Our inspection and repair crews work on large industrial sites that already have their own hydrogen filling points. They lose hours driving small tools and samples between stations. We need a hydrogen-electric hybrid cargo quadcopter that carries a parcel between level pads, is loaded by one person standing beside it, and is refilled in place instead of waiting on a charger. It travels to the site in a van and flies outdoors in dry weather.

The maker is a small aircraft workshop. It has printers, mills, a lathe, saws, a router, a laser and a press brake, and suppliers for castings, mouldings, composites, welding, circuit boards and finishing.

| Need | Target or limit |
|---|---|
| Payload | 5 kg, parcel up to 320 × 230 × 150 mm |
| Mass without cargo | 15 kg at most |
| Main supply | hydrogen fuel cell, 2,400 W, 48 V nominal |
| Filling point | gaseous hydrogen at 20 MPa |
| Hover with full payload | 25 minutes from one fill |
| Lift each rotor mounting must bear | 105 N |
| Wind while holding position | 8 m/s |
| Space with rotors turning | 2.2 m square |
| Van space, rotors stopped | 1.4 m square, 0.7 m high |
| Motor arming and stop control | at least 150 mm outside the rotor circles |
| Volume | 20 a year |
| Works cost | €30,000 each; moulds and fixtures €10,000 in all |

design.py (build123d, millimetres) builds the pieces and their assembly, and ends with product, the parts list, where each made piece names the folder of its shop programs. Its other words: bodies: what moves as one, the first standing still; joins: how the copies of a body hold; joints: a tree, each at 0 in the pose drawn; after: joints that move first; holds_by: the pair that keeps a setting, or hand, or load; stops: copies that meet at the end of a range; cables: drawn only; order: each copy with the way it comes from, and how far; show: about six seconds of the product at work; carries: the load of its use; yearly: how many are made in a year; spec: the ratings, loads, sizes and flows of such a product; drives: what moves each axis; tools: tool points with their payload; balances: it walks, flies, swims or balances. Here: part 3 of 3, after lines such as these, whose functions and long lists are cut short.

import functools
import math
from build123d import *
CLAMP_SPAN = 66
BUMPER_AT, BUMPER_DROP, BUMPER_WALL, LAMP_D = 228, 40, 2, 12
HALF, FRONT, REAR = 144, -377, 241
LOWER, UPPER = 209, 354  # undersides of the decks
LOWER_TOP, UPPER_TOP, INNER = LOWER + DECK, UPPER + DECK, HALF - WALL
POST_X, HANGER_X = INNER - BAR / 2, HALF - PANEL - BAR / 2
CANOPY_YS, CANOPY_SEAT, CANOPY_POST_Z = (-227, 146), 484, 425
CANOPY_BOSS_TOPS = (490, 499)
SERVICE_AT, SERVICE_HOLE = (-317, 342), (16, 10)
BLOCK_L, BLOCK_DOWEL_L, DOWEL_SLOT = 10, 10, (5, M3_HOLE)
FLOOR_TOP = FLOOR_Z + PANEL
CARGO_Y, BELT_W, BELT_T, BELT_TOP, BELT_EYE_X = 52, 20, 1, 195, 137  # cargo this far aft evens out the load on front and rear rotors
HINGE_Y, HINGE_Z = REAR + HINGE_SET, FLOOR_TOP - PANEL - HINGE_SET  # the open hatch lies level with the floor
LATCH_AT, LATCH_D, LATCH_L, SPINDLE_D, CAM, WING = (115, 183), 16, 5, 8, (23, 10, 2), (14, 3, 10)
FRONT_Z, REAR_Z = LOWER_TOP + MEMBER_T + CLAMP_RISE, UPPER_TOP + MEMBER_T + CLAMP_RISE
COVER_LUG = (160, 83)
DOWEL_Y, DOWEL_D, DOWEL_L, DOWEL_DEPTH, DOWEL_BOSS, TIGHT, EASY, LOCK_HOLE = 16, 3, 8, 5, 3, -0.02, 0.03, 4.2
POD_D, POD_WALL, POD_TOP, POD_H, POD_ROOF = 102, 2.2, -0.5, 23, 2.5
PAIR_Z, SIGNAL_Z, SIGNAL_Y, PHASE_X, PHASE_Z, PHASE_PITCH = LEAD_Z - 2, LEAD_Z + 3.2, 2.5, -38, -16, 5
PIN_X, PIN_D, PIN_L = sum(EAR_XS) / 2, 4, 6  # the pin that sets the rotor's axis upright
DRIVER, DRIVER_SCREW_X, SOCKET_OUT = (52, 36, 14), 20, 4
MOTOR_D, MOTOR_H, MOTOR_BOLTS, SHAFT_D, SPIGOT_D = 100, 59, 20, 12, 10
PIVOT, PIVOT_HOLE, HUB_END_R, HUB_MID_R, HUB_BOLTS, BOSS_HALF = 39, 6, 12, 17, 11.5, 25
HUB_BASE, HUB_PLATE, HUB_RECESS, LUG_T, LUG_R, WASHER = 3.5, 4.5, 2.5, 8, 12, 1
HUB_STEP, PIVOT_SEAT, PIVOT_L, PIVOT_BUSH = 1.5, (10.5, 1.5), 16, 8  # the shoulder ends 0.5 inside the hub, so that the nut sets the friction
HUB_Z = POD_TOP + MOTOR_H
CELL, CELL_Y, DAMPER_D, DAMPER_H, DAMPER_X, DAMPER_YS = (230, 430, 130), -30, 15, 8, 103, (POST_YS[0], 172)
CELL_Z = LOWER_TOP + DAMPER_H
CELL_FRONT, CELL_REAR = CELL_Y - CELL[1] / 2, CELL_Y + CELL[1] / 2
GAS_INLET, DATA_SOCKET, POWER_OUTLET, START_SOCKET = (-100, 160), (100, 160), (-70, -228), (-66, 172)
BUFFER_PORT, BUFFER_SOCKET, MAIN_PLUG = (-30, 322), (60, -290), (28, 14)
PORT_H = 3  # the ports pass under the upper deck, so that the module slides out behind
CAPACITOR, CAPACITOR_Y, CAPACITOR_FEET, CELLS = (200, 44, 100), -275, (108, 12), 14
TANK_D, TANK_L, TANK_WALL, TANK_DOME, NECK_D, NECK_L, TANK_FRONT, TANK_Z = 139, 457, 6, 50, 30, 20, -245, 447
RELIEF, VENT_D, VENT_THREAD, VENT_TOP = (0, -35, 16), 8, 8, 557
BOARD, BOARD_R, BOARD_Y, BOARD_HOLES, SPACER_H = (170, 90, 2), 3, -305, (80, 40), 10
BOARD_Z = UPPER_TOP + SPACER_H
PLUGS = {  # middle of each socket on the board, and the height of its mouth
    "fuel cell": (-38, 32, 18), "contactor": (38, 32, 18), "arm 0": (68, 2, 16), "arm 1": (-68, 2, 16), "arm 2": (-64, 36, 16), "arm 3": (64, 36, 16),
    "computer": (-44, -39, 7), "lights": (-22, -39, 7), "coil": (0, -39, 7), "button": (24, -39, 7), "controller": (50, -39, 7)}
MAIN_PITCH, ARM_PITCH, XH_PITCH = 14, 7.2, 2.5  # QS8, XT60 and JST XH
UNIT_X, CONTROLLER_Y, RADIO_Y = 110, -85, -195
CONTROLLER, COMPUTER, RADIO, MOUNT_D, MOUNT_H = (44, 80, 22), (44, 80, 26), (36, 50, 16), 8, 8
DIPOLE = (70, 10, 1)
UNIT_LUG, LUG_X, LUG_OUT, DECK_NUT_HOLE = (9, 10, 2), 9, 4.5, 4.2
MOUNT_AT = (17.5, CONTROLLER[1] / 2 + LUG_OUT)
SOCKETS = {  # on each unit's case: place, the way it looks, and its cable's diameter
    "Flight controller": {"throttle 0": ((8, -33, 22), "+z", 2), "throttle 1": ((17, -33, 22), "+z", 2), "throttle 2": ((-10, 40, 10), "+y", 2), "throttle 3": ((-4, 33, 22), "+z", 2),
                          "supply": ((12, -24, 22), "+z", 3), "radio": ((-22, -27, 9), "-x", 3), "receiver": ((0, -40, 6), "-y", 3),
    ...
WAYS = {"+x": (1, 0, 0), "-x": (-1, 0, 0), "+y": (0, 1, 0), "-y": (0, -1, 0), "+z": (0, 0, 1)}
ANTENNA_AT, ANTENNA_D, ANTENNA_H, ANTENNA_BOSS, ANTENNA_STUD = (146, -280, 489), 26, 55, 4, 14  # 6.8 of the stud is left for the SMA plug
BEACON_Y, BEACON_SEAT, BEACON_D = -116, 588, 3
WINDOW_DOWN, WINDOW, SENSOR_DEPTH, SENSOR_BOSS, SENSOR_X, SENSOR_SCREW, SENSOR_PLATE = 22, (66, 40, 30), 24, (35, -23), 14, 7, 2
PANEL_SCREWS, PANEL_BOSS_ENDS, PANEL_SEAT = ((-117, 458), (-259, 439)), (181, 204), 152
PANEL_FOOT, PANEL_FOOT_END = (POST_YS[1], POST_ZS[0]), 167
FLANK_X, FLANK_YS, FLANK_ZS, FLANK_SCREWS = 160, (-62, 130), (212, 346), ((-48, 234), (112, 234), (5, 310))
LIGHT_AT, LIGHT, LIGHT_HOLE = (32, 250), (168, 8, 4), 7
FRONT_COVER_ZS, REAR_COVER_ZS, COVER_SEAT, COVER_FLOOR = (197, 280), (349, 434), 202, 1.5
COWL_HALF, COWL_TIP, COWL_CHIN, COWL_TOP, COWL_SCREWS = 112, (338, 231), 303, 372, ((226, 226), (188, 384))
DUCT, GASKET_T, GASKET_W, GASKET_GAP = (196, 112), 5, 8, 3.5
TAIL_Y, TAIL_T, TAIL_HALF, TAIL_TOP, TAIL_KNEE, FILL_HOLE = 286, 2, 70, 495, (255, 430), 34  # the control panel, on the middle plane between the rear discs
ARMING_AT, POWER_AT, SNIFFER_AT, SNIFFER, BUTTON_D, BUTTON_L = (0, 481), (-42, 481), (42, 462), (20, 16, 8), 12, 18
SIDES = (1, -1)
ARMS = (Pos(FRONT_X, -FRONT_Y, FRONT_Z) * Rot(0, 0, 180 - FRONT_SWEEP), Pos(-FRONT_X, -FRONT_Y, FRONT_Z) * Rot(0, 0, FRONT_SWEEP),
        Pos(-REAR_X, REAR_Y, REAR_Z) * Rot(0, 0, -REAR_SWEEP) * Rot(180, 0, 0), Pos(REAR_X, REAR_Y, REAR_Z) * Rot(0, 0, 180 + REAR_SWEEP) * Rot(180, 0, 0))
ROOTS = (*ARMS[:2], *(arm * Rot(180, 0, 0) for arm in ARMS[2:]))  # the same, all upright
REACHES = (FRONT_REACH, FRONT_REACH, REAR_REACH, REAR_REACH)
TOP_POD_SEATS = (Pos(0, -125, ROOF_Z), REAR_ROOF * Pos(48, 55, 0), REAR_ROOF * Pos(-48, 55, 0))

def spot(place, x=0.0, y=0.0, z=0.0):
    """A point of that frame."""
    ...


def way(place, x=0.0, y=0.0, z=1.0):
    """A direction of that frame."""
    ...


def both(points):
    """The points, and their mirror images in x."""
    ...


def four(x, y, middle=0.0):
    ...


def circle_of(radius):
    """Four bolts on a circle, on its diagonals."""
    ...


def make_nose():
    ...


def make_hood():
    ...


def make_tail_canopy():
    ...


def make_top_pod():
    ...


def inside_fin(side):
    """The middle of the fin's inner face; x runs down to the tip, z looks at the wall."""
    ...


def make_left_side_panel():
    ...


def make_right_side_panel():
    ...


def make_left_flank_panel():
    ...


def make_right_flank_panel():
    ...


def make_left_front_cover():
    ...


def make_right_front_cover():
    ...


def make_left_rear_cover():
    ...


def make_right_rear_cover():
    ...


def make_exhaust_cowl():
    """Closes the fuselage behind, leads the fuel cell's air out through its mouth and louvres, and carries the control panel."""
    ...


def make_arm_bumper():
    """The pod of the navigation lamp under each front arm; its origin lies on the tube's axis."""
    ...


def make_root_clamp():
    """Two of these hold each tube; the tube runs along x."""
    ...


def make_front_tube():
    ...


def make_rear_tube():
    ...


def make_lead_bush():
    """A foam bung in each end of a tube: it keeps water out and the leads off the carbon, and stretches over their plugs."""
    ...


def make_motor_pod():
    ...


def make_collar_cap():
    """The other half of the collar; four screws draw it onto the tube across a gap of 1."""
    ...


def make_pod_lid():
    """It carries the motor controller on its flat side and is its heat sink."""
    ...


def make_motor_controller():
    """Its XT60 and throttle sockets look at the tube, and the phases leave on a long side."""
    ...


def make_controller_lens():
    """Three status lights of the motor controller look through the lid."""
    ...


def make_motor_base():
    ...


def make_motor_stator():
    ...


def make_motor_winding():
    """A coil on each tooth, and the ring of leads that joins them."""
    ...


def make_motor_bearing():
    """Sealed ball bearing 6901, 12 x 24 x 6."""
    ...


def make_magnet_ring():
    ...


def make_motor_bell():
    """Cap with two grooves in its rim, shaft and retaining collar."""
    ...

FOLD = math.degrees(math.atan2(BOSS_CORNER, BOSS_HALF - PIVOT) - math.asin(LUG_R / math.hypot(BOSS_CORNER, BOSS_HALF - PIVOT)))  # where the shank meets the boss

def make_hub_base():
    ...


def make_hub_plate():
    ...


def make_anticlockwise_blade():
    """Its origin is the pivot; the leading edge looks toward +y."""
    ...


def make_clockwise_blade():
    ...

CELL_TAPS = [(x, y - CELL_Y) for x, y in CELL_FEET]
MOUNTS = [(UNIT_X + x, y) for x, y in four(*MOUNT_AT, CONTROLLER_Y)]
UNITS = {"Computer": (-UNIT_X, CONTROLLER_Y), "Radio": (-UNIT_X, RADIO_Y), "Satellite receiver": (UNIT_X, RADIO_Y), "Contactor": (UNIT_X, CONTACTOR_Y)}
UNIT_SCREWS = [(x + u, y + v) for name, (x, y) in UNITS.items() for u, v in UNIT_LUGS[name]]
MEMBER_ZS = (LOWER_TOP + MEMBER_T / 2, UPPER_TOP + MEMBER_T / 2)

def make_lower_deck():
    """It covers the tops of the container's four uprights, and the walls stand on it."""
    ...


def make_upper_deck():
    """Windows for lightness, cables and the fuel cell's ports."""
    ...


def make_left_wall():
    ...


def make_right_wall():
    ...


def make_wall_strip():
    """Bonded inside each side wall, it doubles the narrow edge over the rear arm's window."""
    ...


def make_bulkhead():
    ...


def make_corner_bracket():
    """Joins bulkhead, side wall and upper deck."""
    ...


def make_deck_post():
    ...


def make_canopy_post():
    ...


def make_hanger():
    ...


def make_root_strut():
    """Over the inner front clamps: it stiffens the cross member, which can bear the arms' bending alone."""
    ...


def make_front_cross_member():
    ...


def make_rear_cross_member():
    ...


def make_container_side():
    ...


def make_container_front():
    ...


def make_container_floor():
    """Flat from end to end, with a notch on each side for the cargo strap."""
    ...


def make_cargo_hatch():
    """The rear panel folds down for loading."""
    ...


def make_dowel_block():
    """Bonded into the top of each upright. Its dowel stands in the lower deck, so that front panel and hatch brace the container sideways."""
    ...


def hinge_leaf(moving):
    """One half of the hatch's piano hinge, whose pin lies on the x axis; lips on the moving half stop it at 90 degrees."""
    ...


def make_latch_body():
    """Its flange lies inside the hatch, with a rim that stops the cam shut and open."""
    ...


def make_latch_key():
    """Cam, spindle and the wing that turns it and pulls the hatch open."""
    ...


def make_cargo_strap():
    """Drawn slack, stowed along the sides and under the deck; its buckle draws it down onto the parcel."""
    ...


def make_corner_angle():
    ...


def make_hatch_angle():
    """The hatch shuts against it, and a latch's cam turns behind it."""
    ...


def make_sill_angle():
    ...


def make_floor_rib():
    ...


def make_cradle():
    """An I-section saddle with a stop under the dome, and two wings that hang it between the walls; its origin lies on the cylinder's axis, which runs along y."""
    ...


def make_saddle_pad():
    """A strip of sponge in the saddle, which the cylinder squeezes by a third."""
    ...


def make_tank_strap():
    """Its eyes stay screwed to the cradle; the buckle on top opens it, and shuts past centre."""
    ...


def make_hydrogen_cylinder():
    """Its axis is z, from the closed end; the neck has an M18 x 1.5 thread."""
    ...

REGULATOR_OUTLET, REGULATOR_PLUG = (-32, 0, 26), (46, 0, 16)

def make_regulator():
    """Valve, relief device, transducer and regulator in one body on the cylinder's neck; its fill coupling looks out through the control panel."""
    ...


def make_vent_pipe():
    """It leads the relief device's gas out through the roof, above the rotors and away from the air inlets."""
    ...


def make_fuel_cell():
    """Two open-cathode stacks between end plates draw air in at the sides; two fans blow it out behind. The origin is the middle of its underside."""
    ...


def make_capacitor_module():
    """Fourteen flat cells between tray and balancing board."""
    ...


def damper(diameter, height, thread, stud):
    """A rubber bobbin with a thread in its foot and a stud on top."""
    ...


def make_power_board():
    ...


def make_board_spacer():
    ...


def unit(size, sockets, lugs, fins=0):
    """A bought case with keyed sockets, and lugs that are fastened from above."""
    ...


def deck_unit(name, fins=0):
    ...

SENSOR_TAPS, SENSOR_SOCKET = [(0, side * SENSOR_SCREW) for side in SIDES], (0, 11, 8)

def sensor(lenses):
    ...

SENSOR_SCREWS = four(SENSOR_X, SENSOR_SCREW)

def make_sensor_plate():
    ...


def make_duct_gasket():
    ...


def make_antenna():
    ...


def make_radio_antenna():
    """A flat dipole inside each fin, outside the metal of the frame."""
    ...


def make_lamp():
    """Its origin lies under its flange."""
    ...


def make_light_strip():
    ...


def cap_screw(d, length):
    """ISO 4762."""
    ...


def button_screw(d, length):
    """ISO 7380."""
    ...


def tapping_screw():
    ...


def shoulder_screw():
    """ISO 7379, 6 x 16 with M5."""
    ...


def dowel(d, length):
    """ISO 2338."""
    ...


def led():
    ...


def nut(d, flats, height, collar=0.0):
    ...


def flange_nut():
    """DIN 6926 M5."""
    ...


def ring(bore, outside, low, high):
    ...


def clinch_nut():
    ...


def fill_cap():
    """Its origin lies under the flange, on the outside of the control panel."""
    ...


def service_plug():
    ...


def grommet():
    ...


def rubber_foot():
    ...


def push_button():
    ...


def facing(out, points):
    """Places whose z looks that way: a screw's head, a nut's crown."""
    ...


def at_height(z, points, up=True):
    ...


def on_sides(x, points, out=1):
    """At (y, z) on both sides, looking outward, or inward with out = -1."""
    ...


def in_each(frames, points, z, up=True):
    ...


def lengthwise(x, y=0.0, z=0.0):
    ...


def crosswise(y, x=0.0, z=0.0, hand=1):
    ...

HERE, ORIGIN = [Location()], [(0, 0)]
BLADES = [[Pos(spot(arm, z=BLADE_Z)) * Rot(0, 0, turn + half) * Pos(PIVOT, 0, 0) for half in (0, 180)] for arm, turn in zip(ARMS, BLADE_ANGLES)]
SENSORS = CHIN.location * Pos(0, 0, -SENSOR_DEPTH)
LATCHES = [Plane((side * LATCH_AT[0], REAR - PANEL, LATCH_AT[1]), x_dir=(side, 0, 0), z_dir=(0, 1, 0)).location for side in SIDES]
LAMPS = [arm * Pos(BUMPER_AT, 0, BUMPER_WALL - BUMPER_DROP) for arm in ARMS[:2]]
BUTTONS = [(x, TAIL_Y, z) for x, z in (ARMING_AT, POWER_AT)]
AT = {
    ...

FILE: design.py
    "Flight controller": [Pos(UNIT_X, CONTROLLER_Y, UPPER_TOP + MOUNT_H)],
    **{name: [Pos(x, y, UPPER_TOP)] for name, (x, y) in UNITS.items()},
    "Deck nut": at_height(UPPER, UNIT_SCREWS, False),
    "Unit screw": at_height(UPPER_TOP + UNIT_LUG[2], UNIT_SCREWS),
    "Controller nut": at_height(UPPER_TOP + MOUNT_H + UNIT_LUG[2], MOUNTS),
    "Arming button": facing((0, 1, 0), BUTTONS[:1]),
    "Power button": facing((0, 1, 0), BUTTONS[1:]),
    "Button nut": facing((0, -1, 0), [(x, y - TAIL_T, z) for x, y, z in BUTTONS]),
    "Fill cap": facing((0, 1, 0), [(0, TAIL_Y, TANK_Z)]),
    "Hydrogen sensor": [crosswise(TAIL_Y - TAIL_T, *SNIFFER_AT)],
    "Service plug": [Rot(0, 0, 180) * lengthwise(HALF, -SERVICE_AT[0], SERVICE_AT[1])],
    "Radio antenna": [inside_fin(side) for side in SIDES],
    "Beacon": [Pos(0, BEACON_Y, BEACON_SEAT - 1)],
    **dict.fromkeys(("Nose", "Hood", "Tail canopy", "Top pod", "Exhaust cowl"), HERE),
    **{f"{side} {name}": HERE for side in ("Left", "Right") for name in ("side panel", "flank panel", "front cover", "rear cover")},
    "Top pod screw": [seat * Pos(0, 0, -3) * Rot(180, 0, 0) for seat in TOP_POD_SEATS],
    "Hood screw": at_height(CANOPY_BOSS_TOPS[0], both([(POST_X, CANOPY_YS[0])])),
    "Tail screw": at_height(CANOPY_BOSS_TOPS[1], both([(POST_X, CANOPY_YS[1])])),
    "Antenna": [Pos(p) for p in both([ANTENNA_AT])],
    "Antenna nut": at_height(ANTENNA_AT[2] - ANTENNA_BOSS, both([ANTENNA_AT[:2]]), False),
    "Sensor plate": [SENSORS * Pos(0, 0, -SENSOR_PLATE)],
    "Lidar": [SENSORS * Pos(SENSOR_X, 0, 0)],
    "Camera": [SENSORS * Pos(-SENSOR_X, 0, 0)],
    "Sensor screw": in_each([SENSORS], SENSOR_SCREWS, -SENSOR_PLATE, False),
    "Sensor plate screw": in_each([SENSORS], both([SENSOR_BOSS]), -SENSOR_PLATE, False),
    "Panel screw": on_sides(PANEL_SEAT, [*PANEL_SCREWS, PANEL_FOOT]),
    "Panel nut": on_sides(INNER, PANEL_SCREWS, -1),
    "Flank screw": on_sides(INNER, FLANK_SCREWS, -1),
    "Light strip": [Rot(0, 0, turn) * lengthwise(FLANK_X - 1, side * LIGHT_AT[0], LIGHT_AT[1]) for side, turn in zip(SIDES, (0, 180))],
    "Grommet": on_sides(INNER, [LIGHT_AT]),
    "Cover screw": on_sides(COVER_SEAT, [(COVER_LUG[1], MEMBER_ZS[1])]),
    "Cowl screw": on_sides(HALF, COWL_SCREWS),
    "Duct gasket": [crosswise(CELL_REAR + GASKET_GAP, z=CELL_Z + CELL[2] / 2)],
}


def copies(name, piece):
    return [place * piece for place in AT[name]]


if __name__ == "__main__":
    assembly = Compound(children=[
        *copies("Container floor", make_container_floor()),  # Container floor
        *copies("Container side", make_container_side()),  # Container side
        *copies("Container front", make_container_front()),  # Container front
        *copies("Cargo hatch", make_cargo_hatch()),  # Cargo hatch
        *copies("Sill angle", make_sill_angle()),  # Sill angle
        *copies("Floor rib", make_floor_rib()),  # Floor rib
        *copies("Corner angle", make_corner_angle()),  # Corner angle
        *copies("Hatch angle", make_hatch_angle()),  # Hatch angle
        *copies("Dowel block", make_dowel_block()),  # Dowel block
        *copies("Container dowel", dowel(DOWEL_D, BLOCK_DOWEL_L)),  # Container dowel
        *copies("Sill leaf", hinge_leaf(moving=False)),  # Sill leaf
        *copies("Hatch leaf", hinge_leaf(moving=True)),  # Hatch leaf
        *copies("Latch body", make_latch_body()),  # Latch body
        *copies("Latch key", make_latch_key()),  # Latch key
        *copies("Latch nut", nut(LATCH_D, 20, 3)),  # Latch nut
        *copies("Cargo strap", make_cargo_strap()),  # Cargo strap
        *copies("Eye screw", button_screw(3, 8)),  # Eye screw
        *copies("Eye nut", nut(3, 5.5, 2.4, 1.6)),  # Eye nut
        *copies("Foot", rubber_foot()),  # Foot
        *copies("Hanger", make_hanger()),  # Hanger
        *copies("Hanger screw", button_screw(3, 8)),  # Hanger screw
        *copies("Container screw", button_screw(3, 8)),  # Container screw
        *copies("Lower deck", make_lower_deck()),  # Lower deck
        *copies("Upper deck", make_upper_deck()),  # Upper deck
        *copies("Deck post", make_deck_post()),  # Deck post
        *copies("Stiffener screw", button_screw(3, 8)),  # Stiffener screw
        *copies("Lower deck screw", button_screw(3, 8)),  # Lower deck screw
        *copies("Post screw", button_screw(3, 8)),  # Post screw
        *copies("Canopy post", make_canopy_post()),  # Canopy post
        *copies("Upper deck screw", button_screw(3, 8)),  # Upper deck screw
        *copies("Corner bracket", make_corner_bracket()),  # Corner bracket
        *copies("Bulkhead", make_bulkhead()),  # Bulkhead
        *copies("Bulkhead screw", button_screw(3, 8)),  # Bulkhead screw
        *copies("Left wall", make_left_wall()),  # Left wall
        *copies("Right wall", make_right_wall()),  # Right wall
        *copies("Wall strip", make_wall_strip()),  # Wall strip
        *copies("Wall screw", button_screw(3, 8)),  # Wall screw
        *copies("Cross member screw", button_screw(4, 8)),  # Cross member screw
        *copies("Front cross member", make_front_cross_member()),  # Front cross member
        *copies("Rear cross member", make_rear_cross_member()),  # Rear cross member
        *copies("Root clamp", make_root_clamp()),  # Root clamp
        *copies("Clamp dowel", dowel(DOWEL_D, DOWEL_L)),  # Clamp dowel
        *copies("Clamp bolt", button_screw(4, 25)),  # Clamp bolt
        *copies("Pinch screw", cap_screw(4, 16)),  # Pinch screw
        *copies("Locking screw", button_screw(4, 8)),  # Locking screw
        *copies("Stop screw", button_screw(4, 8)),  # Stop screw
        *copies("Root strut", make_root_strut()),  # Root strut
        *copies("Strut screw", cap_screw(4, 16)),  # Strut screw
        *copies("Front tube", make_front_tube()),  # Front tube
        *copies("Rear tube", make_rear_tube()),  # Rear tube
        *copies("Arm bumper", make_arm_bumper()),  # Arm bumper
        *copies("Port lamp", make_lamp()),  # Port lamp
        *copies("Starboard lamp", make_lamp()),  # Starboard lamp
        *copies("Motor pod", make_motor_pod()),  # Motor pod
        *copies("Lead bush", make_lead_bush()),  # Lead bush
        *copies("Pod pin", dowel(PIN_D, PIN_L)),  # Pod pin
        *copies("Collar cap", make_collar_cap()),  # Collar cap
        *copies("Collar screw", cap_screw(3, 16)),  # Collar screw
        *copies("Pod lid", make_pod_lid()),  # Pod lid
        *copies("Lid screw", button_screw(3, 8)),  # Lid screw
        *copies("Motor controller", make_motor_controller()),  # Motor controller
        *copies("Controller lens", make_controller_lens()),  # Controller lens
        *copies("Controller screw", button_screw(3, 6)),  # Controller screw
        *copies("Motor screw", cap_screw(4, 8)),  # Motor screw
        *copies("Motor base", make_motor_base()),  # Motor base
        *copies("Motor stator", make_motor_stator()),  # Motor stator
        *copies("Motor winding", make_motor_winding()),  # Motor winding
        *copies("Motor bearing", make_motor_bearing()),  # Motor bearing
        *copies("Motor bell", make_motor_bell()),  # Motor bell
        *copies("Magnet ring", make_magnet_ring()),  # Magnet ring
        *copies("Hub base", make_hub_base()),  # Hub base
        *copies("Hub plate", make_hub_plate()),  # Hub plate
        *copies("Hub screw", button_screw(3, 20)),  # Hub screw
        *copies("Pivot bolt", shoulder_screw()),  # Pivot bolt
        *copies("Pivot nut", flange_nut()),  # Pivot nut
        *copies("Blade washer", ring(PIVOT_HOLE + 0.2, 20, 0, WASHER)),  # Blade washer

        *copies("Clockwise blade", make_clockwise_blade()),  # Clockwise blade
        *copies("Anticlockwise blade", make_anticlockwise_blade()),  # Anticlockwise blade
        *copies("Blade bush", ring(PIVOT_HOLE + 0.05, PIVOT_BUSH, -LUG_T / 2, LUG_T / 2)),  # Blade bush
        *copies("Fuel cell", make_fuel_cell()),  # Fuel cell
        *copies("Cell damper", damper(DAMPER_D, DAMPER_H, 4, 8)),  # Cell damper
        *copies("Damper screw", button_screw(4, 6)),  # Damper screw
        *copies("Capacitor module", make_capacitor_module()),  # Capacitor module
        *copies("Cradle", make_cradle()),  # Cradle
        *copies("Cradle insert", ring(4, 5, -6, 0)),  # Cradle insert
        *copies("Cradle screw", tapping_screw()),  # Cradle screw
        *copies("Wing screw", tapping_screw()),  # Wing screw
        *copies("Hydrogen cylinder", make_hydrogen_cylinder()),  # Hydrogen cylinder
        *copies("Regulator", make_regulator()),  # Regulator
        *copies("Vent pipe", make_vent_pipe()),  # Vent pipe
        *copies("Saddle pad", make_saddle_pad()),  # Saddle pad
        *copies("Tank strap", make_tank_strap()),  # Tank strap
        *copies("Strap screw", button_screw(4, 8)),  # Strap screw
        *copies("Board spacer", make_board_spacer()),  # Board spacer
        *copies("Spacer screw", button_screw(3, 6)),  # Spacer screw
        *copies("Power board", make_power_board()),  # Power board
        *copies("Board screw", button_screw(3, 6)),  # Board screw
        *copies("Controller damper", damper(MOUNT_D, MOUNT_H, 3, 6)),  # Controller damper
        *copies("Flight controller", unit(CONTROLLER, SOCKETS["Flight controller"], four(*MOUNT_AT))),  # Flight controller
        *copies("Computer", deck_unit("Computer", fins=7)),  # Computer
        *copies("Radio", deck_unit("Radio")),  # Radio
        *copies("Satellite receiver", deck_unit("Satellite receiver")),  # Satellite receiver
        *copies("Contactor", deck_unit("Contactor")),  # Contactor
        *copies("Deck nut", clinch_nut()),  # Deck nut
        *copies("Unit screw", button_screw(3, 6)),  # Unit screw
        *copies("Controller nut", nut(3, 5.5, 2.4, 1.6)),  # Controller nut
        *copies("Arming button", push_button()),  # Arming button
        *copies("Power button", push_button()),  # Power button
        *copies("Button nut", nut(BUTTON_D, 16, 4)),  # Button nut
        *copies("Fill cap", fill_cap()),  # Fill cap
        *copies("Hydrogen sensor", unit(SNIFFER, SOCKETS["Hydrogen sensor"], [])),  # Hydrogen sensor
        *copies("Service plug", service_plug()),  # Service plug
        *copies("Radio antenna", make_radio_antenna()),  # Radio antenna
        *copies("Beacon", led()),  # Beacon
        *copies("Nose", make_nose()),  # Nose
        *copies("Hood", make_hood()),  # Hood
        *copies("Tail canopy", make_tail_canopy()),  # Tail canopy
        *copies("Top pod", make_top_pod()),  # Top pod
        *copies("Exhaust cowl", make_exhaust_cowl()),  # Exhaust cowl
        *copies("Left side panel", make_left_side_panel()),  # Left side panel
        *copies("Right side panel", make_right_side_panel()),  # Right side panel
        *copies("Left flank panel", make_left_flank_panel()),  # Left flank panel
        *copies("Right flank panel", make_right_flank_panel()),  # Right flank panel
        *copies("Left front cover", make_left_front_cover()),  # Left front cover
        *copies("Right front cover", make_right_front_cover()),  # Right front cover
        *copies("Left rear cover", make_left_rear_cover()),  # Left rear cover
        *copies("Right rear cover", make_right_rear_cover()),  # Right rear cover
        *copies("Top pod screw", tapping_screw()),  # Top pod screw
        *copies("Hood screw", button_screw(3, 12)),  # Hood screw
        *copies("Tail screw", button_screw(3, 20)),  # Tail screw
        *copies("Antenna", make_antenna()),  # Antenna
        *copies("Antenna nut", nut(6, 10, 3.2)),  # Antenna nut
        *copies("Sensor plate", make_sensor_plate()),  # Sensor plate
        *copies("Lidar", sensor((-5.5, 5.5))),  # Lidar
        *copies("Camera", sensor((0,))),  # Camera
        *copies("Sensor screw", button_screw(3, 8)),  # Sensor screw
        *copies("Sensor plate screw", tapping_screw()),  # Sensor plate screw
        *copies("Panel screw", cap_screw(3, 16)),  # Panel screw
        *copies("Panel nut", nut(3, 5.5, 2.4, 1.6)),  # Panel nut
        *copies("Flank screw", tapping_screw()),  # Flank screw
        *copies("Light strip", make_light_strip()),  # Light strip
        *copies("Grommet", grommet()),  # Grommet
        *copies("Cover screw", cap_screw(4, 50)),  # Cover screw
        *copies("Cowl screw", tapping_screw()),  # Cowl screw
        *copies("Duct gasket", make_duct_gasket()),  # Duct gasket
    ])


def each(name, part=0, parts=1):
    """The names of a piece's copies, or of one of so many equal shares of them."""
    share = len(AT[name]) // parts
    return [f"{name}-{k + 1}" for k in range(part * share, (part + 1) * share)]


def put(names, start=None, travel=30):
    return {"put": [names] if isinstance(names, str) else names, **({"from": start, "travel": travel} if start else {})}


def drive_in(name, part=0, parts=1, travel=30):
    """Steps that bring screws or nuts in along their own axes."""
    ways = {}
    for copy in each(name, part, parts):
        ways.setdefault(way(AT[name][int(copy.rpartition("-")[2]) - 1]), []).append(copy)
    return [put(names, start, travel) for start, names in ways.items()]


def group(name, *steps):
    return {"group": name, "steps": [s for step in steps for s in (step if isinstance(step, list) else [step])]}


def made(material, finish, *names):
    return {name: {"folder": name.lower().replace(" ", "_"), "material": material, "finish": finish} for name in names}


def standard(size, *names, finish="stainless steel"):
    return {name: {"bought": size, "finish": finish} for name in names}


def bought(name, finish, material, grams, *threads):
    return {"bought": name, "finish": finish, "material": material, "grams": grams, **({"threads": [t for group in threads for t in group]} if threads else {})}


def threads(d, points, start, stop, male=False):
    return [{"male": male, "d": d, "pitch": {3: 0.5, 4: 0.7, 5: 0.8, 6: 1, 8: 1, 12: 1, 16: 1, 18: 1.5}[d], "from": [x, y, start], "to": [x, y, stop]} for x, y in points]


def cable(d, finish, *corners):
    """A cable along straight runs between corners, which it takes at a radius of 3.3 diameters."""
    p = [Vector(corner) for corner in corners]
    runs = [(b - a).normalized() for a, b in zip(p, p[1:])]
    through = [(p[0], runs[0])]
    for corner, a, b in zip(p[1:], runs, runs[1:]):
        ahead = max(3.3 * d * math.tan(math.radians(a.get_angle(b)) / 2), 2)
        through += [(corner - a * ahead, a), (corner + b * ahead, b)]
    return {"d": d, "finish": finish, "through": [["airframe", [round(v, 2) for v in point], [round(v, 3) for v in run]] for point, run in (*through, (p[-1], runs[-1]))]}


def plug(name, z, dx=0.0):
    """From a socket of the board straight up to that height."""
    x, y, height = PLUGS[name]
    return [(x + dx, BOARD_Y + y, BOARD_Z + BOARD[2] + height), (x + dx, BOARD_Y + y, z)]


def drop(x, y, z, onto):
    """From that height straight down into a socket."""
    return [(x, y, z), (x, y, onto)]


def into(name, socket, lead):
    """Straight into a unit's socket: from the height lead if it looks up, else from that far out."""
    place, looks, _ = SOCKETS[name][socket]
    end = Vector(spot(AT[name][0], *place))
    return [tuple(end + Vector(WAYS[looks]) * (lead - end.Z if looks == "+z" else lead)), tuple(end)]


X, Y, Z = (1, 0, 0), (0, 1, 0), (0, 0, 1)
BACK_X, BACK_Y, BACK_Z = (-1, 0, 0), (0, -1, 0), (0, 0, -1)
HANDS = (("Left", X), ("Right", BACK_X))
ARM_NAMES, SENSES = ("front left", "front right", "rear right", "rear left"), (-1, 1, -1, 1)
TUBES = each("Front tube") + each("Rear tube")
BLADE_COPIES = [each(kind, k // 2, 2) for k, kind in enumerate(("Clockwise blade", "Anticlockwise blade") * 2)]
FOLDS = [(k, n, f"{arm} blade {n + 1}") for k, arm in enumerate(ARM_NAMES) for n in range(2)]
MOTOR = "brushless outer-rotor motor 100 mm, 100 rpm/V, 48 V, 42 A, 470 g"
MOTOR_PARTS = ("Motor base", "Motor stator", "Motor winding", "Motor bearing", "Motor bell", "Magnet ring")
BLADE = "folding propeller blade 36 x 12 inch, "
CONTROLLER_UNIT = "potted sensorless motor controller 52 V 60 A"
HINGE, LATCH = "aluminium piano hinge 260 x 20 with a stop at 90 degrees", "quarter-turn wing latch M16 with detents, cam 23"
LAMP = "sealed LED navigation lamp 12 V 1 W, "
HATCH_COPIES = ["Cargo hatch-1", "Hatch leaf-1", *each("Latch body"), *each("Latch nut")]
LATCH_NAMES = ("left latch", "right latch")
RED, BLACK, GREY = "red rubber", "black rubber", "grey rubber"
GLOSS, SATIN, ANODISED = "#08080a paint", "#1c1c20 paint", "#141416 anodised aluminium"


def drive_steps(k):
    """Pod and motor go along the tube over its leads, and sideways onto it with their pin; the leads are plugged into the controller as its lid goes on."""
    up, down, own = way(ARMS[k]), way(ARMS[k], z=-1), lambda name: each(name, k, 4)
    return [
        group(f"drive {k + 1}", put(own("Motor pod")), put(own("Pod pin"), down, 10), put([c for name in MOTOR_PARTS for c in own(name)], up), drive_in("Motor screw", k, 4)),
        {"put": [f"@drive {k + 1}"], "path": [way(ARMS[k], z=-4.5), way(ARMS[k], -60, 0, 0)]}, put(own("Collar cap"), up), *drive_in("Collar screw", k, 4),
        group(f"lid {k + 1}", put(own("Pod lid")), put(own("Motor controller") + own("Controller lens"), up), drive_in("Controller screw", k, 4)),
        put(f"@lid {k + 1}", down), *drive_in("Lid screw", k, 4)]


def propeller_steps(k):
    """The propellers go on last, when the senses of rotation and the stop have been tried."""
    up, own = way(ARMS[k]), lambda name: each(name, k, 4)
    blades = [f"{ARM_NAMES[k]} blade {n + 1}" for n in range(2)]
    return [
        *(group(name, put(blade), put(bush, up, 12)) for name, blade, bush in zip(blades, BLADE_COPIES[k], own("Blade bush"))),
        group(f"propeller {k + 1}", put(own("Hub base")), put(own("Blade washer")[:2], up), [put(f"@{name}", up) for name in blades], put(own("Blade washer")[2:], up), put(own("Hub plate"), up),
              drive_in("Pivot bolt", k, 4), drive_in("Pivot nut", k, 4)),
        put(f"@propeller {k + 1}", up, 40), *drive_in("Hub screw", k, 4)]


def tube_steps(k):
    outer, inner = each("Lead bush", k, 4)
    out = way(ROOTS[k], -1, 0, 0)
    return [group(f"tube {k + 1}", put(TUBES[k]), put(outer, out, 10), put(inner, way(ROOTS[k], 1, 0, 0), 20)), put(f"@tube {k + 1}", out, 110)]


def along_arm(k, across, height, beyond):
    """From the motor controller's socket through the collar and the tube into the fuselage."""
    return [spot(ARMS[k], x, across, height) for x in (DRIVER[0] / 2 + SOCKET_OUT, REACHES[k] + CLAMP_SPAN + beyond)]


def arm_pair(k):
    """Plus goes to the plug's outboard pin."""
    side, top = 1 if k in (0, 3) else -1, REAR_Z - PAIR_Z
    runs = sorted((along_arm(k, pole * ARM_PITCH / 2, PAIR_Z, 32) for pole in SIDES), key=lambda run: -abs(run[-1][0]))
    for run, pole, finish in zip(runs, SIDES, (RED, BLACK)):
        x, y, _ = run[-1]
        run += [(x, y, 298), (side * 104, y - 6, 335), (side * 104, y - 6, top)] if k < 2 else [(x, -234 - 2 * pole, top)]
        yield cable(4.4, finish, *run, *plug(f"arm {k}", top, side * pole * ARM_PITCH / 2)[::-1])


def phase(arm, n, corners):
    """From the controller's long side round its end to the motor's socket, long enough to be plugged in while the lid is off."""
    run = [(corners[0][0], DRIVER[1] / 2, PHASE_Z), *corners, *drop(PHASE_X, n * PHASE_PITCH, corners[-1][2], POD_TOP - POD_ROOF)]
    return cable(3.4, BLACK, *(spot(arm, *corner) for corner in run))


def to_light(n):
    """The nth lead from the lights' socket, over the board's edge and down through the deck."""
    pins = plug("lights", 385, 2 * XH_PITCH * (n - 1.5))
    return [*pins, *((pins[0][0], -358, z) for z in (385, 330 - 12 * (n in (1, 2))))]


def from_lamp(k):
    return [spot(LAMPS[k], z=8), *(spot(ARMS[k], x, across, SIGNAL_Z) for x, across in ((BUMPER_AT, 0), (BUMPER_AT + 30, SIGNAL_Y))), along_arm(k, SIGNAL_Y, SIGNAL_Z, 14)[1]]


def from_dipole(k):
    return [spot(AT["Radio antenna"][k], z=DIPOLE[2] + out) for out in (2, 14)] + [(SIDES[k] * x, -170, 325) for x in (160, 122)]


def from_sensor(x):
    return [spot(SENSORS * Pos(x, y, 0), *SENSOR_SOCKET) for y in (0, 15)] + [(x, FRONT - 10, 388)]


CONTROL, RECEIVER = "Flight controller", "Satellite receiver"
CELL_PORTS, ANTENNA_FOOT, REGULATOR = CELL_Z + CELL[2] + PORT_H, ANTENNA_AT[2] - ANTENNA_STUD, AT["Regulator"][0]
THROTTLE_WAYS = (
    [(92, -312, 290), (116, -312, 335), (116, -312, 391), *into(CONTROL, "throttle 0", 396)],
    [(-80, -350, 262), (60, -348, 285), (120, -346, 328), (120, -346, 389), (128, -295, 389), *into(CONTROL, "throttle 1", 396)],
    [(-70, -28, 365), (70, -28, 365), *into(CONTROL, "throttle 2", 17)],
    [(84, -32, 397), *into(CONTROL, "throttle 3", 397)])
PHASE_WAYS = ([(10, 30, PHASE_Z), (-5, 30, -18), (-29, 20, -18)], [(15, 34, PHASE_Z), (-10, 34, -18.5), (-40, 21, -18.5)], [(20, 38, PHASE_Z), (-11, 38, -14.5), (-25, 30, -14.5)])
LAMP_WAYS = ([(80, -350, 268), (30, -356, 296)], [(-84, -310, 262), (-40, -310, 262)])
ANTENNA_LOOPS = ([(100, -325, 462), (-40, -325, 462), (-40, -300, 462), (100, -285, 462)], [(-110, -332, 456), (70, -332, 456), (70, -312, 456), (-20, -290, 456), (-20, -270, 456), (90, -262, 456)])
CABLES = [
    cable(6, "blue plastic", spot(REGULATOR, *REGULATOR_OUTLET), spot(REGULATOR, GAS_INLET[0], *REGULATOR_OUTLET[1:]), *drop(*GAS_INLET, 440, CELL_PORTS)),  # hydrogen hose
    cable(3, BLACK, spot(REGULATOR, *REGULATOR_PLUG), spot(REGULATOR, DATA_SOCKET[0] + 3, *REGULATOR_PLUG[1:]), *drop(DATA_SOCKET[0] + 3, DATA_SOCKET[1] - 2, 440, CELL_PORTS)),  # valve and transducer
    cable(2, GREY, *(spot(AT["Hydrogen sensor"][0], z=SNIFFER[2] + out) for out in (0, 20)), (96, 205, 462), *drop(DATA_SOCKET[0] - 1, DATA_SOCKET[1] + 4, 452, CELL_PORTS)),
    *(lead for pole, finish, terminal in zip((MAIN_PITCH / 2, -MAIN_PITCH / 2), (RED, BLACK), ("out", "in")) for lead in (
        cable(6, finish, *plug("fuel cell", 425, pole), *drop(POWER_OUTLET[0] + pole, POWER_OUTLET[1], 425, CELL_PORTS)),
        cable(6, finish, *((x, y, BUFFER_PORT[1] + pole) for x, y in (BUFFER_SOCKET, (BUFFER_PORT[0], BUFFER_SOCKET[1]), (BUFFER_PORT[0], CELL_FRONT - 3)))),
        cable(6, RED, *plug("contactor", 431 - pole, pole), *into("Contactor", terminal, 431 - pole)))),
    *(lead for k in range(4) for lead in arm_pair(k)),
    *(cable(2, GREY, *along_arm(k, -SIGNAL_Y, SIGNAL_Z, 14 if k < 2 else 50), *way_on) for k, way_on in enumerate(THROTTLE_WAYS)),
    *(phase(arm, n, corners) for arm in ARMS for n, corners in zip((-1, 0, 1), PHASE_WAYS)),
    cable(3, BLACK, *plug("controller", 397), (126, -354, 397), (128, -240, 401), *into(CONTROL, "supply", 403)),
    cable(3, BLACK, *plug("computer", 397), (-124, -350, 397), *into("Computer", "supply", 397)),
    cable(3, BLACK, *plug("coil", 403), (112, -350, 405), *into("Contactor", "control", 405)),
    cable(3, BLACK, *plug("button", 388), (50, -310, 446), (122, -290, 446), (122, 150, 446), (122, 215, 472), *((ARMING_AT[0] + x, TAIL_Y - BUTTON_L + 3, ARMING_AT[1]) for x in (22, BUTTON_D / 2))),
    cable(3, BLACK, *((POWER_AT[0], TAIL_Y - BUTTON_L - out, POWER_AT[1]) for out in (0, 18)), (START_SOCKET[0], 205, 470), *drop(*START_SOCKET, 462, CELL_PORTS)),
    *(cable(2, BLACK, *to_light(n), (side * 90, -356, 330), (side * 132, -330, 318), (side * 128, -250, 300), (side * 128, *LIGHT_AT), (side * (FLANK_X - 1), *LIGHT_AT)) for n, side in zip((3, 0), SIDES)),
    *(cable(2, BLACK, *from_lamp(k), *way_on, *to_light(2 - k)[::-1]) for k, way_on in enumerate(LAMP_WAYS)),
    cable(3, GREY, *into("Radio", "link", 18)[::-1], (-66, -112, 368), *into(CONTROL, "radio", 24)),
    cable(2, BLACK, *from_dipole(0), (122, -256, 343), (-114, -256, 343), *into("Radio", "antenna 0", 36)),
    cable(2, BLACK, *from_dipole(1), (-122, -250, 325), *into("Radio", "antenna 1", 30)),
    *(cable(3, finish, *into(RECEIVER, socket, 12)[::-1], *into(CONTROL, socket, 12)) for socket, finish in (("receiver", GREY), ("receiver supply", BLACK))),
    cable(3, GREY, into("Computer", "link", 0)[1], into(CONTROL, "computer", 0)[1]),
    cable(3, GREY, *drop(DATA_SOCKET[0] - 3, DATA_SOCKET[1] - 2, 440, CELL_PORTS)[::-1], *into(CONTROL, "fuel cell", 440)),
    # the canopy's leads lie in loose loops, and stay plugged while it is lifted clear
    *(cable(2, BLACK, *drop(side * ANTENNA_AT[0], ANTENNA_AT[1], loop[0][2], ANTENNA_FOOT)[::-1], *loop, *into(RECEIVER, f"antenna {k}", 448)) for k, (side, loop) in enumerate(zip(SIDES, ANTENNA_LOOPS))),
    cable(2, BLACK, spot(AT["Beacon"][0], z=-4), (0, BEACON_Y, 535), (30, 80, 530), (85, 80, 490), *into(CONTROL, "beacon", 460)),
    cable(3, GREY, *from_sensor(-SENSOR_X), (-115, -360, 404), *into("Computer", "camera", 404)),
    cable(3, GREY, *from_sensor(SENSOR_X), (130, -364, 410), *into(CONTROL, "lidar", 410)),
]

product = {
    "name": "Hydrogen fuel cell cargo quadcopter",
    "yearly": 20,
    "balances": True,
    "pieces": {
        **made("PA12", GLOSS, "Nose", "Hood", "Tail canopy", "Top pod"),
        **made("PA12", SATIN, "Exhaust cowl", "Arm bumper", *(f"{side} {name}" for side, _ in HANDS for name in ("side panel", "flank panel", "front cover", "rear cover"))),
        **made("PA12", "grey plastic", "Cradle"),
        **made("phenolic laminate", "#141416 plastic", "Sensor plate", "Container floor", "Container side", "Container front", "Cargo hatch"),
        **made("aluminium 7075-T6", ANODISED, "Lower deck", "Upper deck", "Left wall", "Right wall", "Wall strip", "Bulkhead"),
        **made("aluminium 7075-T6", ANODISED, "Front cross member", "Rear cross member"),
        **made("aluminium 6061-T6", ANODISED, "Root clamp", "Corner bracket", "Motor pod", "Collar cap", "Pod lid", "Hub base", "Hub plate", "Deck post", "Canopy post", "Hanger", "Dowel block", "Root strut"),
        **made("aluminium 6063-T6", ANODISED, "Sill angle", "Floor rib", "Corner angle", "Hatch angle"),
        **made("foam", "grey foam", "Duct gasket", "Lead bush"),
        **made("FR4", "green plastic", "Power board"),
        "Front tube": bought("woven carbon tube 40 x 1.2, cut and drilled, 472 long", "#26262a plastic", "carbon fibre", 107),
        "Rear tube": bought("woven carbon tube 40 x 1.2, cut and drilled, 659 long", "#26262a plastic", "carbon fibre", 149),
        "Clockwise blade": bought(BLADE + "clockwise", "#343436 plastic", "PA6-GF30", 88),
        "Anticlockwise blade": bought(BLADE + "anticlockwise", "#343436 plastic", "PA6-GF30", 88),
        "Blade bush": bought("hardened steel bush 6 x 8 x 8, knurled outside", "steel", "bearing steel 100Cr6", 1.4),
        "Pivot bolt": bought("shoulder screw ISO 7379 6 x 16, M5, class 12.9, zinc-nickel plated", "blackened steel", "alloy steel 42CrMo4", 7.4, threads(5, ORIGIN, -PIVOT_L, -PIVOT_L - 9.5, True)),
        "Pivot nut": bought("flanged nylon-insert lock nut DIN 6926 M5", "blackened steel", "stainless steel 304", 2, threads(5, ORIGIN, 0, 6.8)),
        "Motor base": bought(MOTOR, ANODISED, "aluminium 6061-T6", 60, threads(4, circle_of(MOTOR_BOLTS), 0, 8)),
        "Motor stator": bought(MOTOR, "steel", "electrical steel M270-35A", 130),
        "Motor winding": bought(MOTOR, "copper", "copper", 85),
        "Motor bearing": bought(MOTOR, "steel", "bearing steel 100Cr6", 10),
        "Motor bell": bought(MOTOR, ANODISED, "aluminium 7075-T6", 70, threads(3, circle_of(HUB_BOLTS), MOTOR_H, MOTOR_H - 7)),
        "Magnet ring": bought(MOTOR, "blackened steel", "mild steel S235", 105),
        "Motor controller": bought(CONTROLLER_UNIT, "#30343a plastic", "aluminium 6061-T6", 50, threads(3, both([(DRIVER_SCREW_X, 0)]), 0, 7)),
        "Controller lens": bought(CONTROLLER_UNIT, "white plastic", "PC", 1),
        "Fuel cell": bought("PEM fuel cell module 2400 W, 44 to 50.4 V, with fans, valves and two-way buffer converter", "#34373c paint", "aluminium 6061-T6", 3250, threads(4, CELL_TAPS, 0, 9)),
        "Capacitor module": bought("lithium-ion capacitor module, 14 cells, 50 V 100 A, with balancing, protection, fuse, thermistor and isolator", "#1c2738 plastic", "PC", 1000, threads(3, four(*CAPACITOR_FEET), 0, 7)),
        "Hydrogen cylinder": bought("hydrogen cylinder 4.7 L, 29.4 MPa, aluminium liner wrapped in carbon", "#3a3d42 plastic", "carbon fibre", 2900, threads(18, ORIGIN, TANK_L, TANK_L - NECK_L)),
        "Regulator": bought("cylinder regulator 35 MPa to 0.5 bar with normally closed valve, fill coupling, relief device and transducer", "aluminium", "aluminium 7075-T6", 250, threads(18, ORIGIN, 0, -16, True),
                            [{"male": False, "d": VENT_D, "pitch": 1, "from": RELIEF, "to": (RELIEF[0], RELIEF[1] + VENT_THREAD + 2, RELIEF[2])}]),
        "Vent pipe": bought("vent pipe 8 x 1, 75 long, with M8 x 1 fitting and blow-off rain cap", ANODISED, "aluminium 6061-T6", 5, threads(VENT_D, ORIGIN, 0, -VENT_THREAD, True)),
        "Fill cap": bought("rubber dust cap with knob for a 34 mm hole", BLACK, "rubber EPDM", 2.5),
        "Hydrogen sensor": bought("hydrogen leak sensor 5 V 0.1 W", "#d8d8d8 plastic", "ABS", 4),
        "Saddle pad": bought("self-adhesive EPDM sponge strip 20 x 3", "black foam", "foam", 1.5),
        "Tank strap": bought("rubber-lined band clamp 139 x 24 with end eyes and over-centre buckle with safety clip", "#c0281e plastic", "PA6", 20),
        "Cell damper": bought("rubber bobbin mount 15 x 8, M4", BLACK, "rubber NR", 5, threads(4, ORIGIN, 0, DAMPER_H - 2), threads(4, ORIGIN, DAMPER_H, DAMPER_H + 8, True)),
        "Controller damper": bought("rubber bobbin mount 8 x 8, M3", BLACK, "rubber NR", 1, threads(3, ORIGIN, 0, MOUNT_H - 2), threads(3, ORIGIN, MOUNT_H, MOUNT_H + 6, True)),
        "Board spacer": bought("hexagon spacer M3 x 10", "aluminium", "aluminium 6061-T6", 0.6, threads(3, ORIGIN, 0, SPACER_H)),
        "Flight controller": bought("flight controller with inertial unit and barometer, 5 V 3 W", "#e07818 plastic", "ABS", 70),
        "Computer": bought("positioning computer with heat sink, 12 V 10 W", "aluminium", "aluminium 6063-T6", 95),
        "Radio": bought("control and telemetry radio with two antenna sockets 5 V 1 W", "#202020 plastic", "ABS", 25),
        "Radio antenna": bought("self-adhesive flat dipole antenna 2.4 GHz", "#202020 plastic", "FR4", 1.5),
        "Satellite receiver": bought("dual-antenna satellite receiver 5 V 1 W", "#202020 plastic", "ABS", 28),
        "Contactor": bought("solid-state contactor 60 V 150 A with precharge, control 5 V 0.05 A", "#d8d8d8 plastic", "PBT-GF30", 80),
        "Lidar": bought("lidar range finder 5 V 0.6 W", "#101010 plastic", "ABS", 11, threads(3, SENSOR_TAPS, 0, 7)),
        "Camera": bought("tracking camera 5 V 1 W", "#101010 plastic", "ABS", 14, threads(3, SENSOR_TAPS, 0, 7)),
        "Antenna": bought("helical satellite antenna 26 x 55 with bulkhead stud", "#18181a plastic", "PC", 18, threads(6, ORIGIN, 0, -ANTENNA_STUD, True)),
        "Light strip": bought("blue LED light strip with diffuser 12 V 2 W", "#3040ff plastic", "PC", 6),
        "Port lamp": bought(LAMP + "red", "#e02018 plastic", "PC", 2),
        "Starboard lamp": bought(LAMP + "green", "#18c040 plastic", "PC", 2),
        **{name: bought(HINGE, ANODISED, "aluminium 5052-H32", grams) for name, grams in (("Sill leaf", 9), ("Hatch leaf", 7))},
        "Latch body": bought(LATCH, "black plastic", "PA6-GF30", 2, threads(LATCH_D, ORIGIN, 0, LATCH_L, True)),
        "Latch key": bought(LATCH, "black plastic", "PA6-GF30", 2.5),
        "Latch nut": bought("nylon lock nut M16 x 1", "black plastic", "PA6", 0.6, threads(LATCH_D, ORIGIN, 0, 3)),
        "Cargo strap": bought("webbing strap 20 wide with cam buckle and end eyes, 1 kN", "#c0281e fabric", "fabric", 18),
        "Blade washer": bought("nylon thrust washer 6.2 x 20 x 1", "black plastic", "PA6", 0.3),
        "Grommet": bought("split rubber grommet for a 7 mm hole, bore 2.2", BLACK, "rubber EPDM", 0.1),
        "Service plug": bought("oval rubber blanking plug for a 16 x 10 hole", BLACK, "rubber EPDM", 0.7),
        "Arming button": bought("sealed latching push button switch 12 mm, two poles, 24 V 2 A", "#d02018 plastic", "PA6", 6, threads(BUTTON_D, ORIGIN, 0, -12, True)),
        "Power button": bought("sealed latching push button switch 12 mm, 24 V 2 A", "black plastic", "PA6", 6, threads(BUTTON_D, ORIGIN, 0, -12, True)),
        "Button nut": bought("nylon panel nut M12 x 1", "black plastic", "PA6", 0.5, threads(BUTTON_D, ORIGIN, 0, 4)),
        # every machine screw and plain nut without a nylon lock is set with medium threadlocker, which the joins leave out
        **standard("FOOT 12x4", "Foot", finish=BLACK),
        **standard("CLINCH M3", "Deck nut"),
        **standard("ISO2338 3x8", "Clamp dowel"),
        **standard("ISO2338 3x10", "Container dowel"),
        **standard("ISO2338 4x6", "Pod pin"),
        **standard("LED 3", "Beacon", finish="#ff2010 plastic"),
        **standard("INSERT M4x6", "Cradle insert", finish="brass"),
        **standard("ISO10511 M3", "Panel nut", "Controller nut", "Eye nut"),
        **standard("ISO4035 M6", "Antenna nut"),
        **standard("TAPPING 2.9x9.5", "Cradle screw", "Wing screw", "Top pod screw", "Sensor plate screw", "Flank screw", "Cowl screw", finish="blackened steel"),
        **standard("ISO7380 M3x6", "Controller screw", "Unit screw", "Spacer screw", "Board screw"),
        **standard("ISO7380 M3x8", "Hanger screw", "Container screw", "Lower deck screw", "Post screw", "Upper deck screw", "Bulkhead screw", "Sensor screw", "Eye screw", "Stiffener screw"),
        **standard("ISO7380 M3x8", "Wall screw", "Lid screw", finish="blackened steel"),
        **standard("ISO7380 M3x12", "Hood screw"),
        **standard("ISO7380 M3x20", "Tail screw"),
        **standard("ISO7380 M3x20", "Hub screw", finish="blackened steel"),
        **standard("ISO7380 M4x6", "Damper screw"),
        **standard("ISO7380 M4x8", "Cross member screw", finish="blackened steel"),
        **standard("ISO7380 M4x8", "Locking screw", "Stop screw", "Strap screw"),
        **standard("ISO4762 M4x50", "Cover screw"),
        **standard("ISO4762 M3x16", "Collar screw", "Panel screw", finish="blackened steel"),
        **standard("ISO4762 M4x8", "Motor screw"),
        **standard("ISO4762 M4x16", "Pinch screw", "Strut screw"),
        **standard("ISO7380 M4x25", "Clamp bolt"),
    },
    "bodies": {
        "airframe": ["Lower deck-1"],
        **{f"{arm} rotor": [c for name in ("Motor bell", "Magnet ring", "Hub base", "Hub plate", "Hub screw", "Pivot bolt", "Pivot nut", "Blade washer") for c in each(name, k, 4)] for k, arm in enumerate(ARM_NAMES)},
        **{name: [BLADE_COPIES[k][n], each("Blade bush", k, 4)[n]] for k, n, name in FOLDS},
        "hatch": HATCH_COPIES,
        **{name: [key] for name, key in zip(LATCH_NAMES, each("Latch key"))},
    },
    "joins": [
        *([rib, other, "glue"] for rib in each("Floor rib") for other in ("Container floor-1", *each("Sill angle"))),
        *([f"{angle}-{k}", f"Container side-{k}", "glue"] for angle in ("Sill angle", "Corner angle", "Hatch angle") for k in (1, 2)),
        *([angle, "Container front-1", "glue"] for angle in (*each("Corner angle"), "Floor rib-1")),
        *([block, angle, "glue"] for block, angle in zip(each("Dowel block"), each("Corner angle") + each("Hatch angle"))),
        *([pin, block, "press"] for pin, block in zip(each("Container dowel"), each("Dowel block"))),
        *([foot, f"Sill angle-{k + 1}", "glue"] for k in range(2) for foot in each("Foot", k, 2)),
        ["Sill leaf-1", each("Floor rib")[-1], "glue"], ["Hatch leaf-1", "Cargo hatch-1", "glue"],
        *([nut, "Upper deck-1", "press"] for nut in each("Deck nut")),
        *([bush, tube, "press"] for k, tube in enumerate(TUBES) for bush in each("Lead bush", k, 4)),
        *([pin, pod, "press"] for pin, pod in zip(each("Pod pin"), each("Motor pod"))),
        *([pin, f"{member} cross member-1", "press"] for k, member in enumerate(("Front", "Rear")) for pin in each("Clamp dowel", k, 2)),
        *([each("Blade bush", k, 4)[n], BLADE_COPIES[k][n], "press"] for k, n, _ in FOLDS),
        *([pad, cradle, "glue"] for pad, cradle in zip(each("Saddle pad"), each("Cradle"))),
        *([lamp, bumper, "glue"] for lamp, bumper in zip(("Port lamp-1", "Starboard lamp-1"), each("Arm bumper"))),
        *([f"Radio antenna-{k + 1}", f"{side} side panel-1", "glue"] for k, (side, _) in enumerate(HANDS)),
        ["Fill cap-1", "Exhaust cowl-1", "press"], ["Service plug-1", "Right wall-1", "press"], ["Hydrogen sensor-1", "Exhaust cowl-1", "glue"], ["Beacon-1", "Top pod-1", "glue"],
        *([f"Grommet-{k + 1}", f"{side} wall-1", "press"] for k, (side, _) in enumerate(HANDS)),
        *([f"Wall strip-{k + 1}", f"{side} wall-1", "glue"] for k, (side, _) in enumerate(HANDS)),
        *([insert, f"Cradle-{k % 2 + 1}", "press"] for k, insert in enumerate(each("Cradle insert"))),
        *([strap, "Hydrogen cylinder-1", "clamp"] for strap in each("Tank strap")),
        *([clamp, tube, "clamp"] for k, tube in enumerate(TUBES) for name in ("Root clamp", "Motor pod", "Collar cap") for clamp in each(name, k, 4)),
        *([bumper, tube, "glue"] for bumper, tube in zip(each("Arm bumper"), TUBES)),
        *([f"Light strip-{k + 1}", f"{side} flank panel-1", "glue"] for k, (side, _) in enumerate(HANDS)),
        ["Nose-1", "Hood-1", "glue"], ["Tail canopy-1", "Hood-1", "glue"], ["Duct gasket-1", "Exhaust cowl-1", "glue"],
    ],
    "joints": [
        *({"name": f"{arm} rotor", "type": "hinge", "on": "airframe", "moves": f"{arm} rotor", "at": spot(ARMS[k], z=HUB_Z), "axis": Z} for k, arm in enumerate(ARM_NAMES)),
        *({"name": name, "type": "hinge", "on": f"{ARM_NAMES[k]} rotor", "moves": name, "at": spot(BLADES[k][n]), "axis": Z, "range": [-round(FOLD, 1), round(FOLD, 1)],
           "holds_by": [each("Blade washer", k, 4)[n], BLADE_COPIES[k][n]]} for k, n, name in FOLDS),
        {"name": "hatch", "type": "hinge", "on": "airframe", "moves": "hatch", "at": (0, HINGE_Y, HINGE_Z), "axis": BACK_X, "range": [0, 90], "after": dict.fromkeys(LATCH_NAMES, 90),
         "holds_by": ["Latch key-1", "Hatch angle-1"]},
        *({"name": name, "type": "hinge", "on": "hatch", "moves": name, "at": spot(LATCHES[k]), "axis": BACK_Y, "range": [0, 90], "holds_by": [f"Latch body-{k + 1}", f"Latch key-{k + 1}"]} for k, name in enumerate(LATCH_NAMES)),
    ],
    "stops": [
        *({"joint": name, "at": side * round(FOLD, 1), "between": [BLADE_COPIES[k][n], f"Hub base-{k + 1}"]} for k, n, name in FOLDS for side in SIDES),
        {"joint": "hatch", "at": 0, "between": ["Cargo hatch-1", "Hatch angle-1"]}, {"joint": "hatch", "at": 90, "between": ["Hatch leaf-1", "Sill leaf-1"]},
        *({"joint": name, "at": end, "between": [f"Latch key-{k + 1}", f"Latch body-{k + 1}"]} for k, name in enumerate(LATCH_NAMES) for end in (0, 90)),
    ],
    # 0.095 N m/A: 25 A rated and 40 A peak in the phases. Hover with cargo at the strap asks 58 N, 2.3 N m and 2100 rpm of a front rotor, and 2.18 kW of all four.
    # The speed is the controller's limit of 2800 rpm; the propeller takes the peak torque at 2730 rpm and 96 N, which is 29 A from the bus at 44 V.
    # Any rotor may do so to steer; the flight controller holds the sum to the source's 4.8 kW, which turns all four at 2680 rpm and 92 N.
    "drives": [{"joint": f"{arm} rotor", "by": [f"Motor stator-{k + 1}", f"Magnet ring-{k + 1}"], "rated": 2.4, "peak": 3.8, "speed": 16800, "brake": False} for k, arm in enumerate(ARM_NAMES)],
    "tools": [{"on": "Container floor-1", "at": [0, CARGO_Y, FLOOR_TOP], "payload_kg": 5}],
    "carries": [{"on": ["Container floor-1"], "newtons": 49}],
    # Rails and their loads:
    #   44 to 50.4 V, 55 A steady and 109 A peak: fuel cell, with the capacitor on its buffer port; 8 AWG and QS8 plugs (110 A steady) to the power board, then its 125 A fuse
    #   motor bus, the same: through the 150 A contactor; a 40 A fuse, XT60 and a twisted 12 AWG pair to each motor controller (29 A peak), three 14 AWG phases on to each motor
    #   12 V, 2 A, from the board on a fuse of its own: computer, and behind a 1 A fuse the light strips and navigation lamps; the aircraft flies on without this rail
    #   5 V, 2 A, from the board on a fuse of its own: the contactor's control, through the arming button and the cut-off transistor, and the flight controller,
    #     whose current-limited ports feed radio, satellite receiver, lidar and beacon; the camera is fed by the computer
    #   the flight controller sends each motor controller its throttle, works the cut-off transistor, also when the radio handset asks for it, and reads the fuel cell; the heading comes from the two satellite antennas
    #   the power button starts the fuel cell, and the avionics with it, while the motors stay isolated; the arming button closes the contactor, and released it stops the motors
    #   the fuel cell shuts the cylinder's valve when the power button is released or the hydrogen sensor finds a leak; it purges into its exhaust air
    # The first cable is the hydrogen hose; cables of 2 and 3 mm have several cores; all end in plugs, and but for the canopy's are laced to posts and cradles every 100 mm
    "cables": CABLES,
    "order": [
        put("Container floor-1"), put(each("Floor rib"), BACK_Z), put(each("Sill angle"), BACK_Z), put(each("Foot"), BACK_Z, 10), put("Cargo strap-1", Z), *drive_in("Eye screw", travel=10), *drive_in("Eye nut", travel=20),
        *(put(f"Container side-{k + 1}", out) for k, (_, out) in enumerate(HANDS)), put("Container front-1", BACK_Y), put(each("Corner angle") + each("Hatch angle"), Z, 200),
        *(step for k in range(1, 5) for step in (group(f"block {k}", put(f"Dowel block-{k}"), put(f"Container dowel-{k}", Z, 10)), put(f"@block {k}", Z))),
        put("Cargo hatch-1", Y), put(["Sill leaf-1", "Hatch leaf-1"], Y), *(put([f"Latch body-{k}", f"Latch key-{k}"], BACK_Y) for k in (1, 2)), *drive_in("Latch nut"),
        group("fuselage",
              put("Lower deck-1"), put(each("Hanger"), BACK_Z), drive_in("Hanger screw"), put("Front cross member-1", Z), put(each("Clamp dowel", 0, 2), Z, 10), put(each("Root clamp", 0, 2), Z), drive_in("Clamp bolt", 0, 2),
              put("Root strut-1", Z), drive_in("Strut screw"), put(each("Deck post")[:6], Z), put("Capacitor module-1", Z, 110), drive_in("Lower deck screw"),
              group("upper level", put("Upper deck-1"), drive_in("Deck nut", travel=10), put("Rear cross member-1", Z), put(each("Clamp dowel", 1, 2), Z, 10), put(each("Root clamp", 1, 2), Z),
                    drive_in("Clamp bolt", 1, 2), drive_in("Stop screw"), put(each("Cradle"), Z), drive_in("Cradle screw"), drive_in("Cradle insert"), put(each("Saddle pad"), Z, 80), put(each("Canopy post"), Z), drive_in("Upper deck screw"),
                    put(each("Board spacer") + each("Controller damper"), Z), drive_in("Spacer screw")),
              put("@upper level", Z, 40), put(each("Corner bracket"), BACK_Y), drive_in("Post screw"), put("Bulkhead-1", BACK_Y), drive_in("Bulkhead screw"),
              group("left wall", put("Left wall-1"), put("Wall strip-1", BACK_X), put("Grommet-1", X, 5), put("Deck post-7", BACK_X), drive_in("Stiffener screw", 0, 4),
                    put("Left flank panel-1", X), drive_in("Flank screw", 0, 2), put("Light strip-1", X)),
              group("right wall", put("Right wall-1"), put("Wall strip-2", X), put("Grommet-2", BACK_X, 5), put("Deck post-8", X), drive_in("Stiffener screw", 1, 4),
                    put("Right flank panel-1", BACK_X), drive_in("Flank screw", 1, 2), put("Light strip-2", BACK_X), put("Service plug-1", BACK_X, 5)),
              put("@left wall", X, 70), put("@right wall", BACK_X, 70), drive_in("Wall screw"), drive_in("Stiffener screw", 1, 2), drive_in("Cross member screw"), drive_in("Wing screw"),
              group("fuel cell", put("Fuel cell-1"), put(each("Cell damper"), BACK_Z)), put("@fuel cell", Y, 500), drive_in("Damper screw")),
        put("@fuselage", Z, 60), *drive_in("Container screw"),
        put([f"{name}-1" for name in UNITS], Z, 28), *drive_in("Unit screw"), put("Flight controller-1", Z), *drive_in("Controller nut"), put("Power board-1", Z), *drive_in("Board screw"),
        *(step for k in range(4) for step in tube_steps(k)), *drive_in("Pinch screw"), *drive_in("Locking screw", 1, 2),
        *(put(f"{cover} cover-1", way(root, -1, 0, 0), reach + 50) for cover, root, reach in zip(("Left front", "Right front", "Right rear", "Left rear"), ROOTS, REACHES)),
        *drive_in("Locking screw", 0, 2), *drive_in("Cover screw", travel=60),
        *(step for k, lamp in enumerate(("Port lamp", "Starboard lamp")) for step in (group(lamp.lower(), put(f"Arm bumper-{k + 1}"), put(f"{lamp}-1", Z)), put(f"@{lamp.lower()}", BACK_Z))),
        *(step for k in range(4) for step in drive_steps(k)),
        *(step for k, (side, out) in enumerate(HANDS) for step in (
            group(f"{side.lower()} fin", put(f"{side} side panel-1"), put(f"Radio antenna-{k + 1}", way(AT["Radio antenna"][k]), 20)), put(f"@{side.lower()} fin", out, 70))),
        *drive_in("Panel screw", travel=70), *drive_in("Panel nut", travel=10),

        group("cylinder", put("Hydrogen cylinder-1"), put("Regulator-1", Y), drive_in("Vent pipe")), put("@cylinder", Z, 120), put(each("Tank strap"), Z, 80), *drive_in("Strap screw"),
        group("cowl", put("Exhaust cowl-1"), put("Duct gasket-1", BACK_Y), put(["Arming button-1", "Power button-1"], Y), drive_in("Button nut"), put("Hydrogen sensor-1", BACK_Y)),
        put("@cowl", Y, 100), *drive_in("Cowl screw"), put("Fill cap-1", Y, 10),
        group("sensors", put("Sensor plate-1"), put(["Lidar-1", "Camera-1"], way(SENSORS)), drive_in("Sensor screw")),
        group("nose", put("Nose-1"), put("@sensors", way(SENSORS, z=-1), 60), drive_in("Sensor plate screw")),
        group("top pod", put("Top pod-1"), put("Beacon-1", BACK_Z)),
        group("canopy", put("Hood-1"), put("@nose", (0, -0.8, 0.6), 60), put("Tail canopy-1", (0, 0.8, 0.6), 60), put("@top pod", Z), drive_in("Top pod screw"), put(each("Antenna"), Z), drive_in("Antenna nut", travel=10)),
        put("@canopy", Z, 280), *drive_in("Hood screw"), *drive_in("Tail screw"),
        *(step for k in range(4) for step in propeller_steps(k)),
    ],
    "show": [
        {"move": dict.fromkeys(LATCH_NAMES, 90), "seconds": 0.3},
        {"move": {"hatch": 90, **{name: 60 for _, _, name in FOLDS}}, "seconds": 0.8},
        {"move": {"hatch": 0, **{name: 0 for _, _, name in FOLDS}}, "seconds": 0.8},
        {"move": dict.fromkeys(LATCH_NAMES, 0), "seconds": 0.3},
        {"light": True, "seconds": 0.4},
        {"move": {f"{arm} rotor": 360 * sense for arm, sense in zip(ARM_NAMES, SENSES)}, "seconds": 1.2, "steady": True},
        {"move": {f"{arm} rotor": 1800 * sense for arm, sense in zip(ARM_NAMES, SENSES)}, "seconds": 2.4, "steady": True},
    ],
    "spec": {"grams": 15000, "volts": 48, "watts": 2400, "loads": [{"on": pod, "newtons": 105, "way": Z} for pod in each("Motor pod")[::3]]},
}
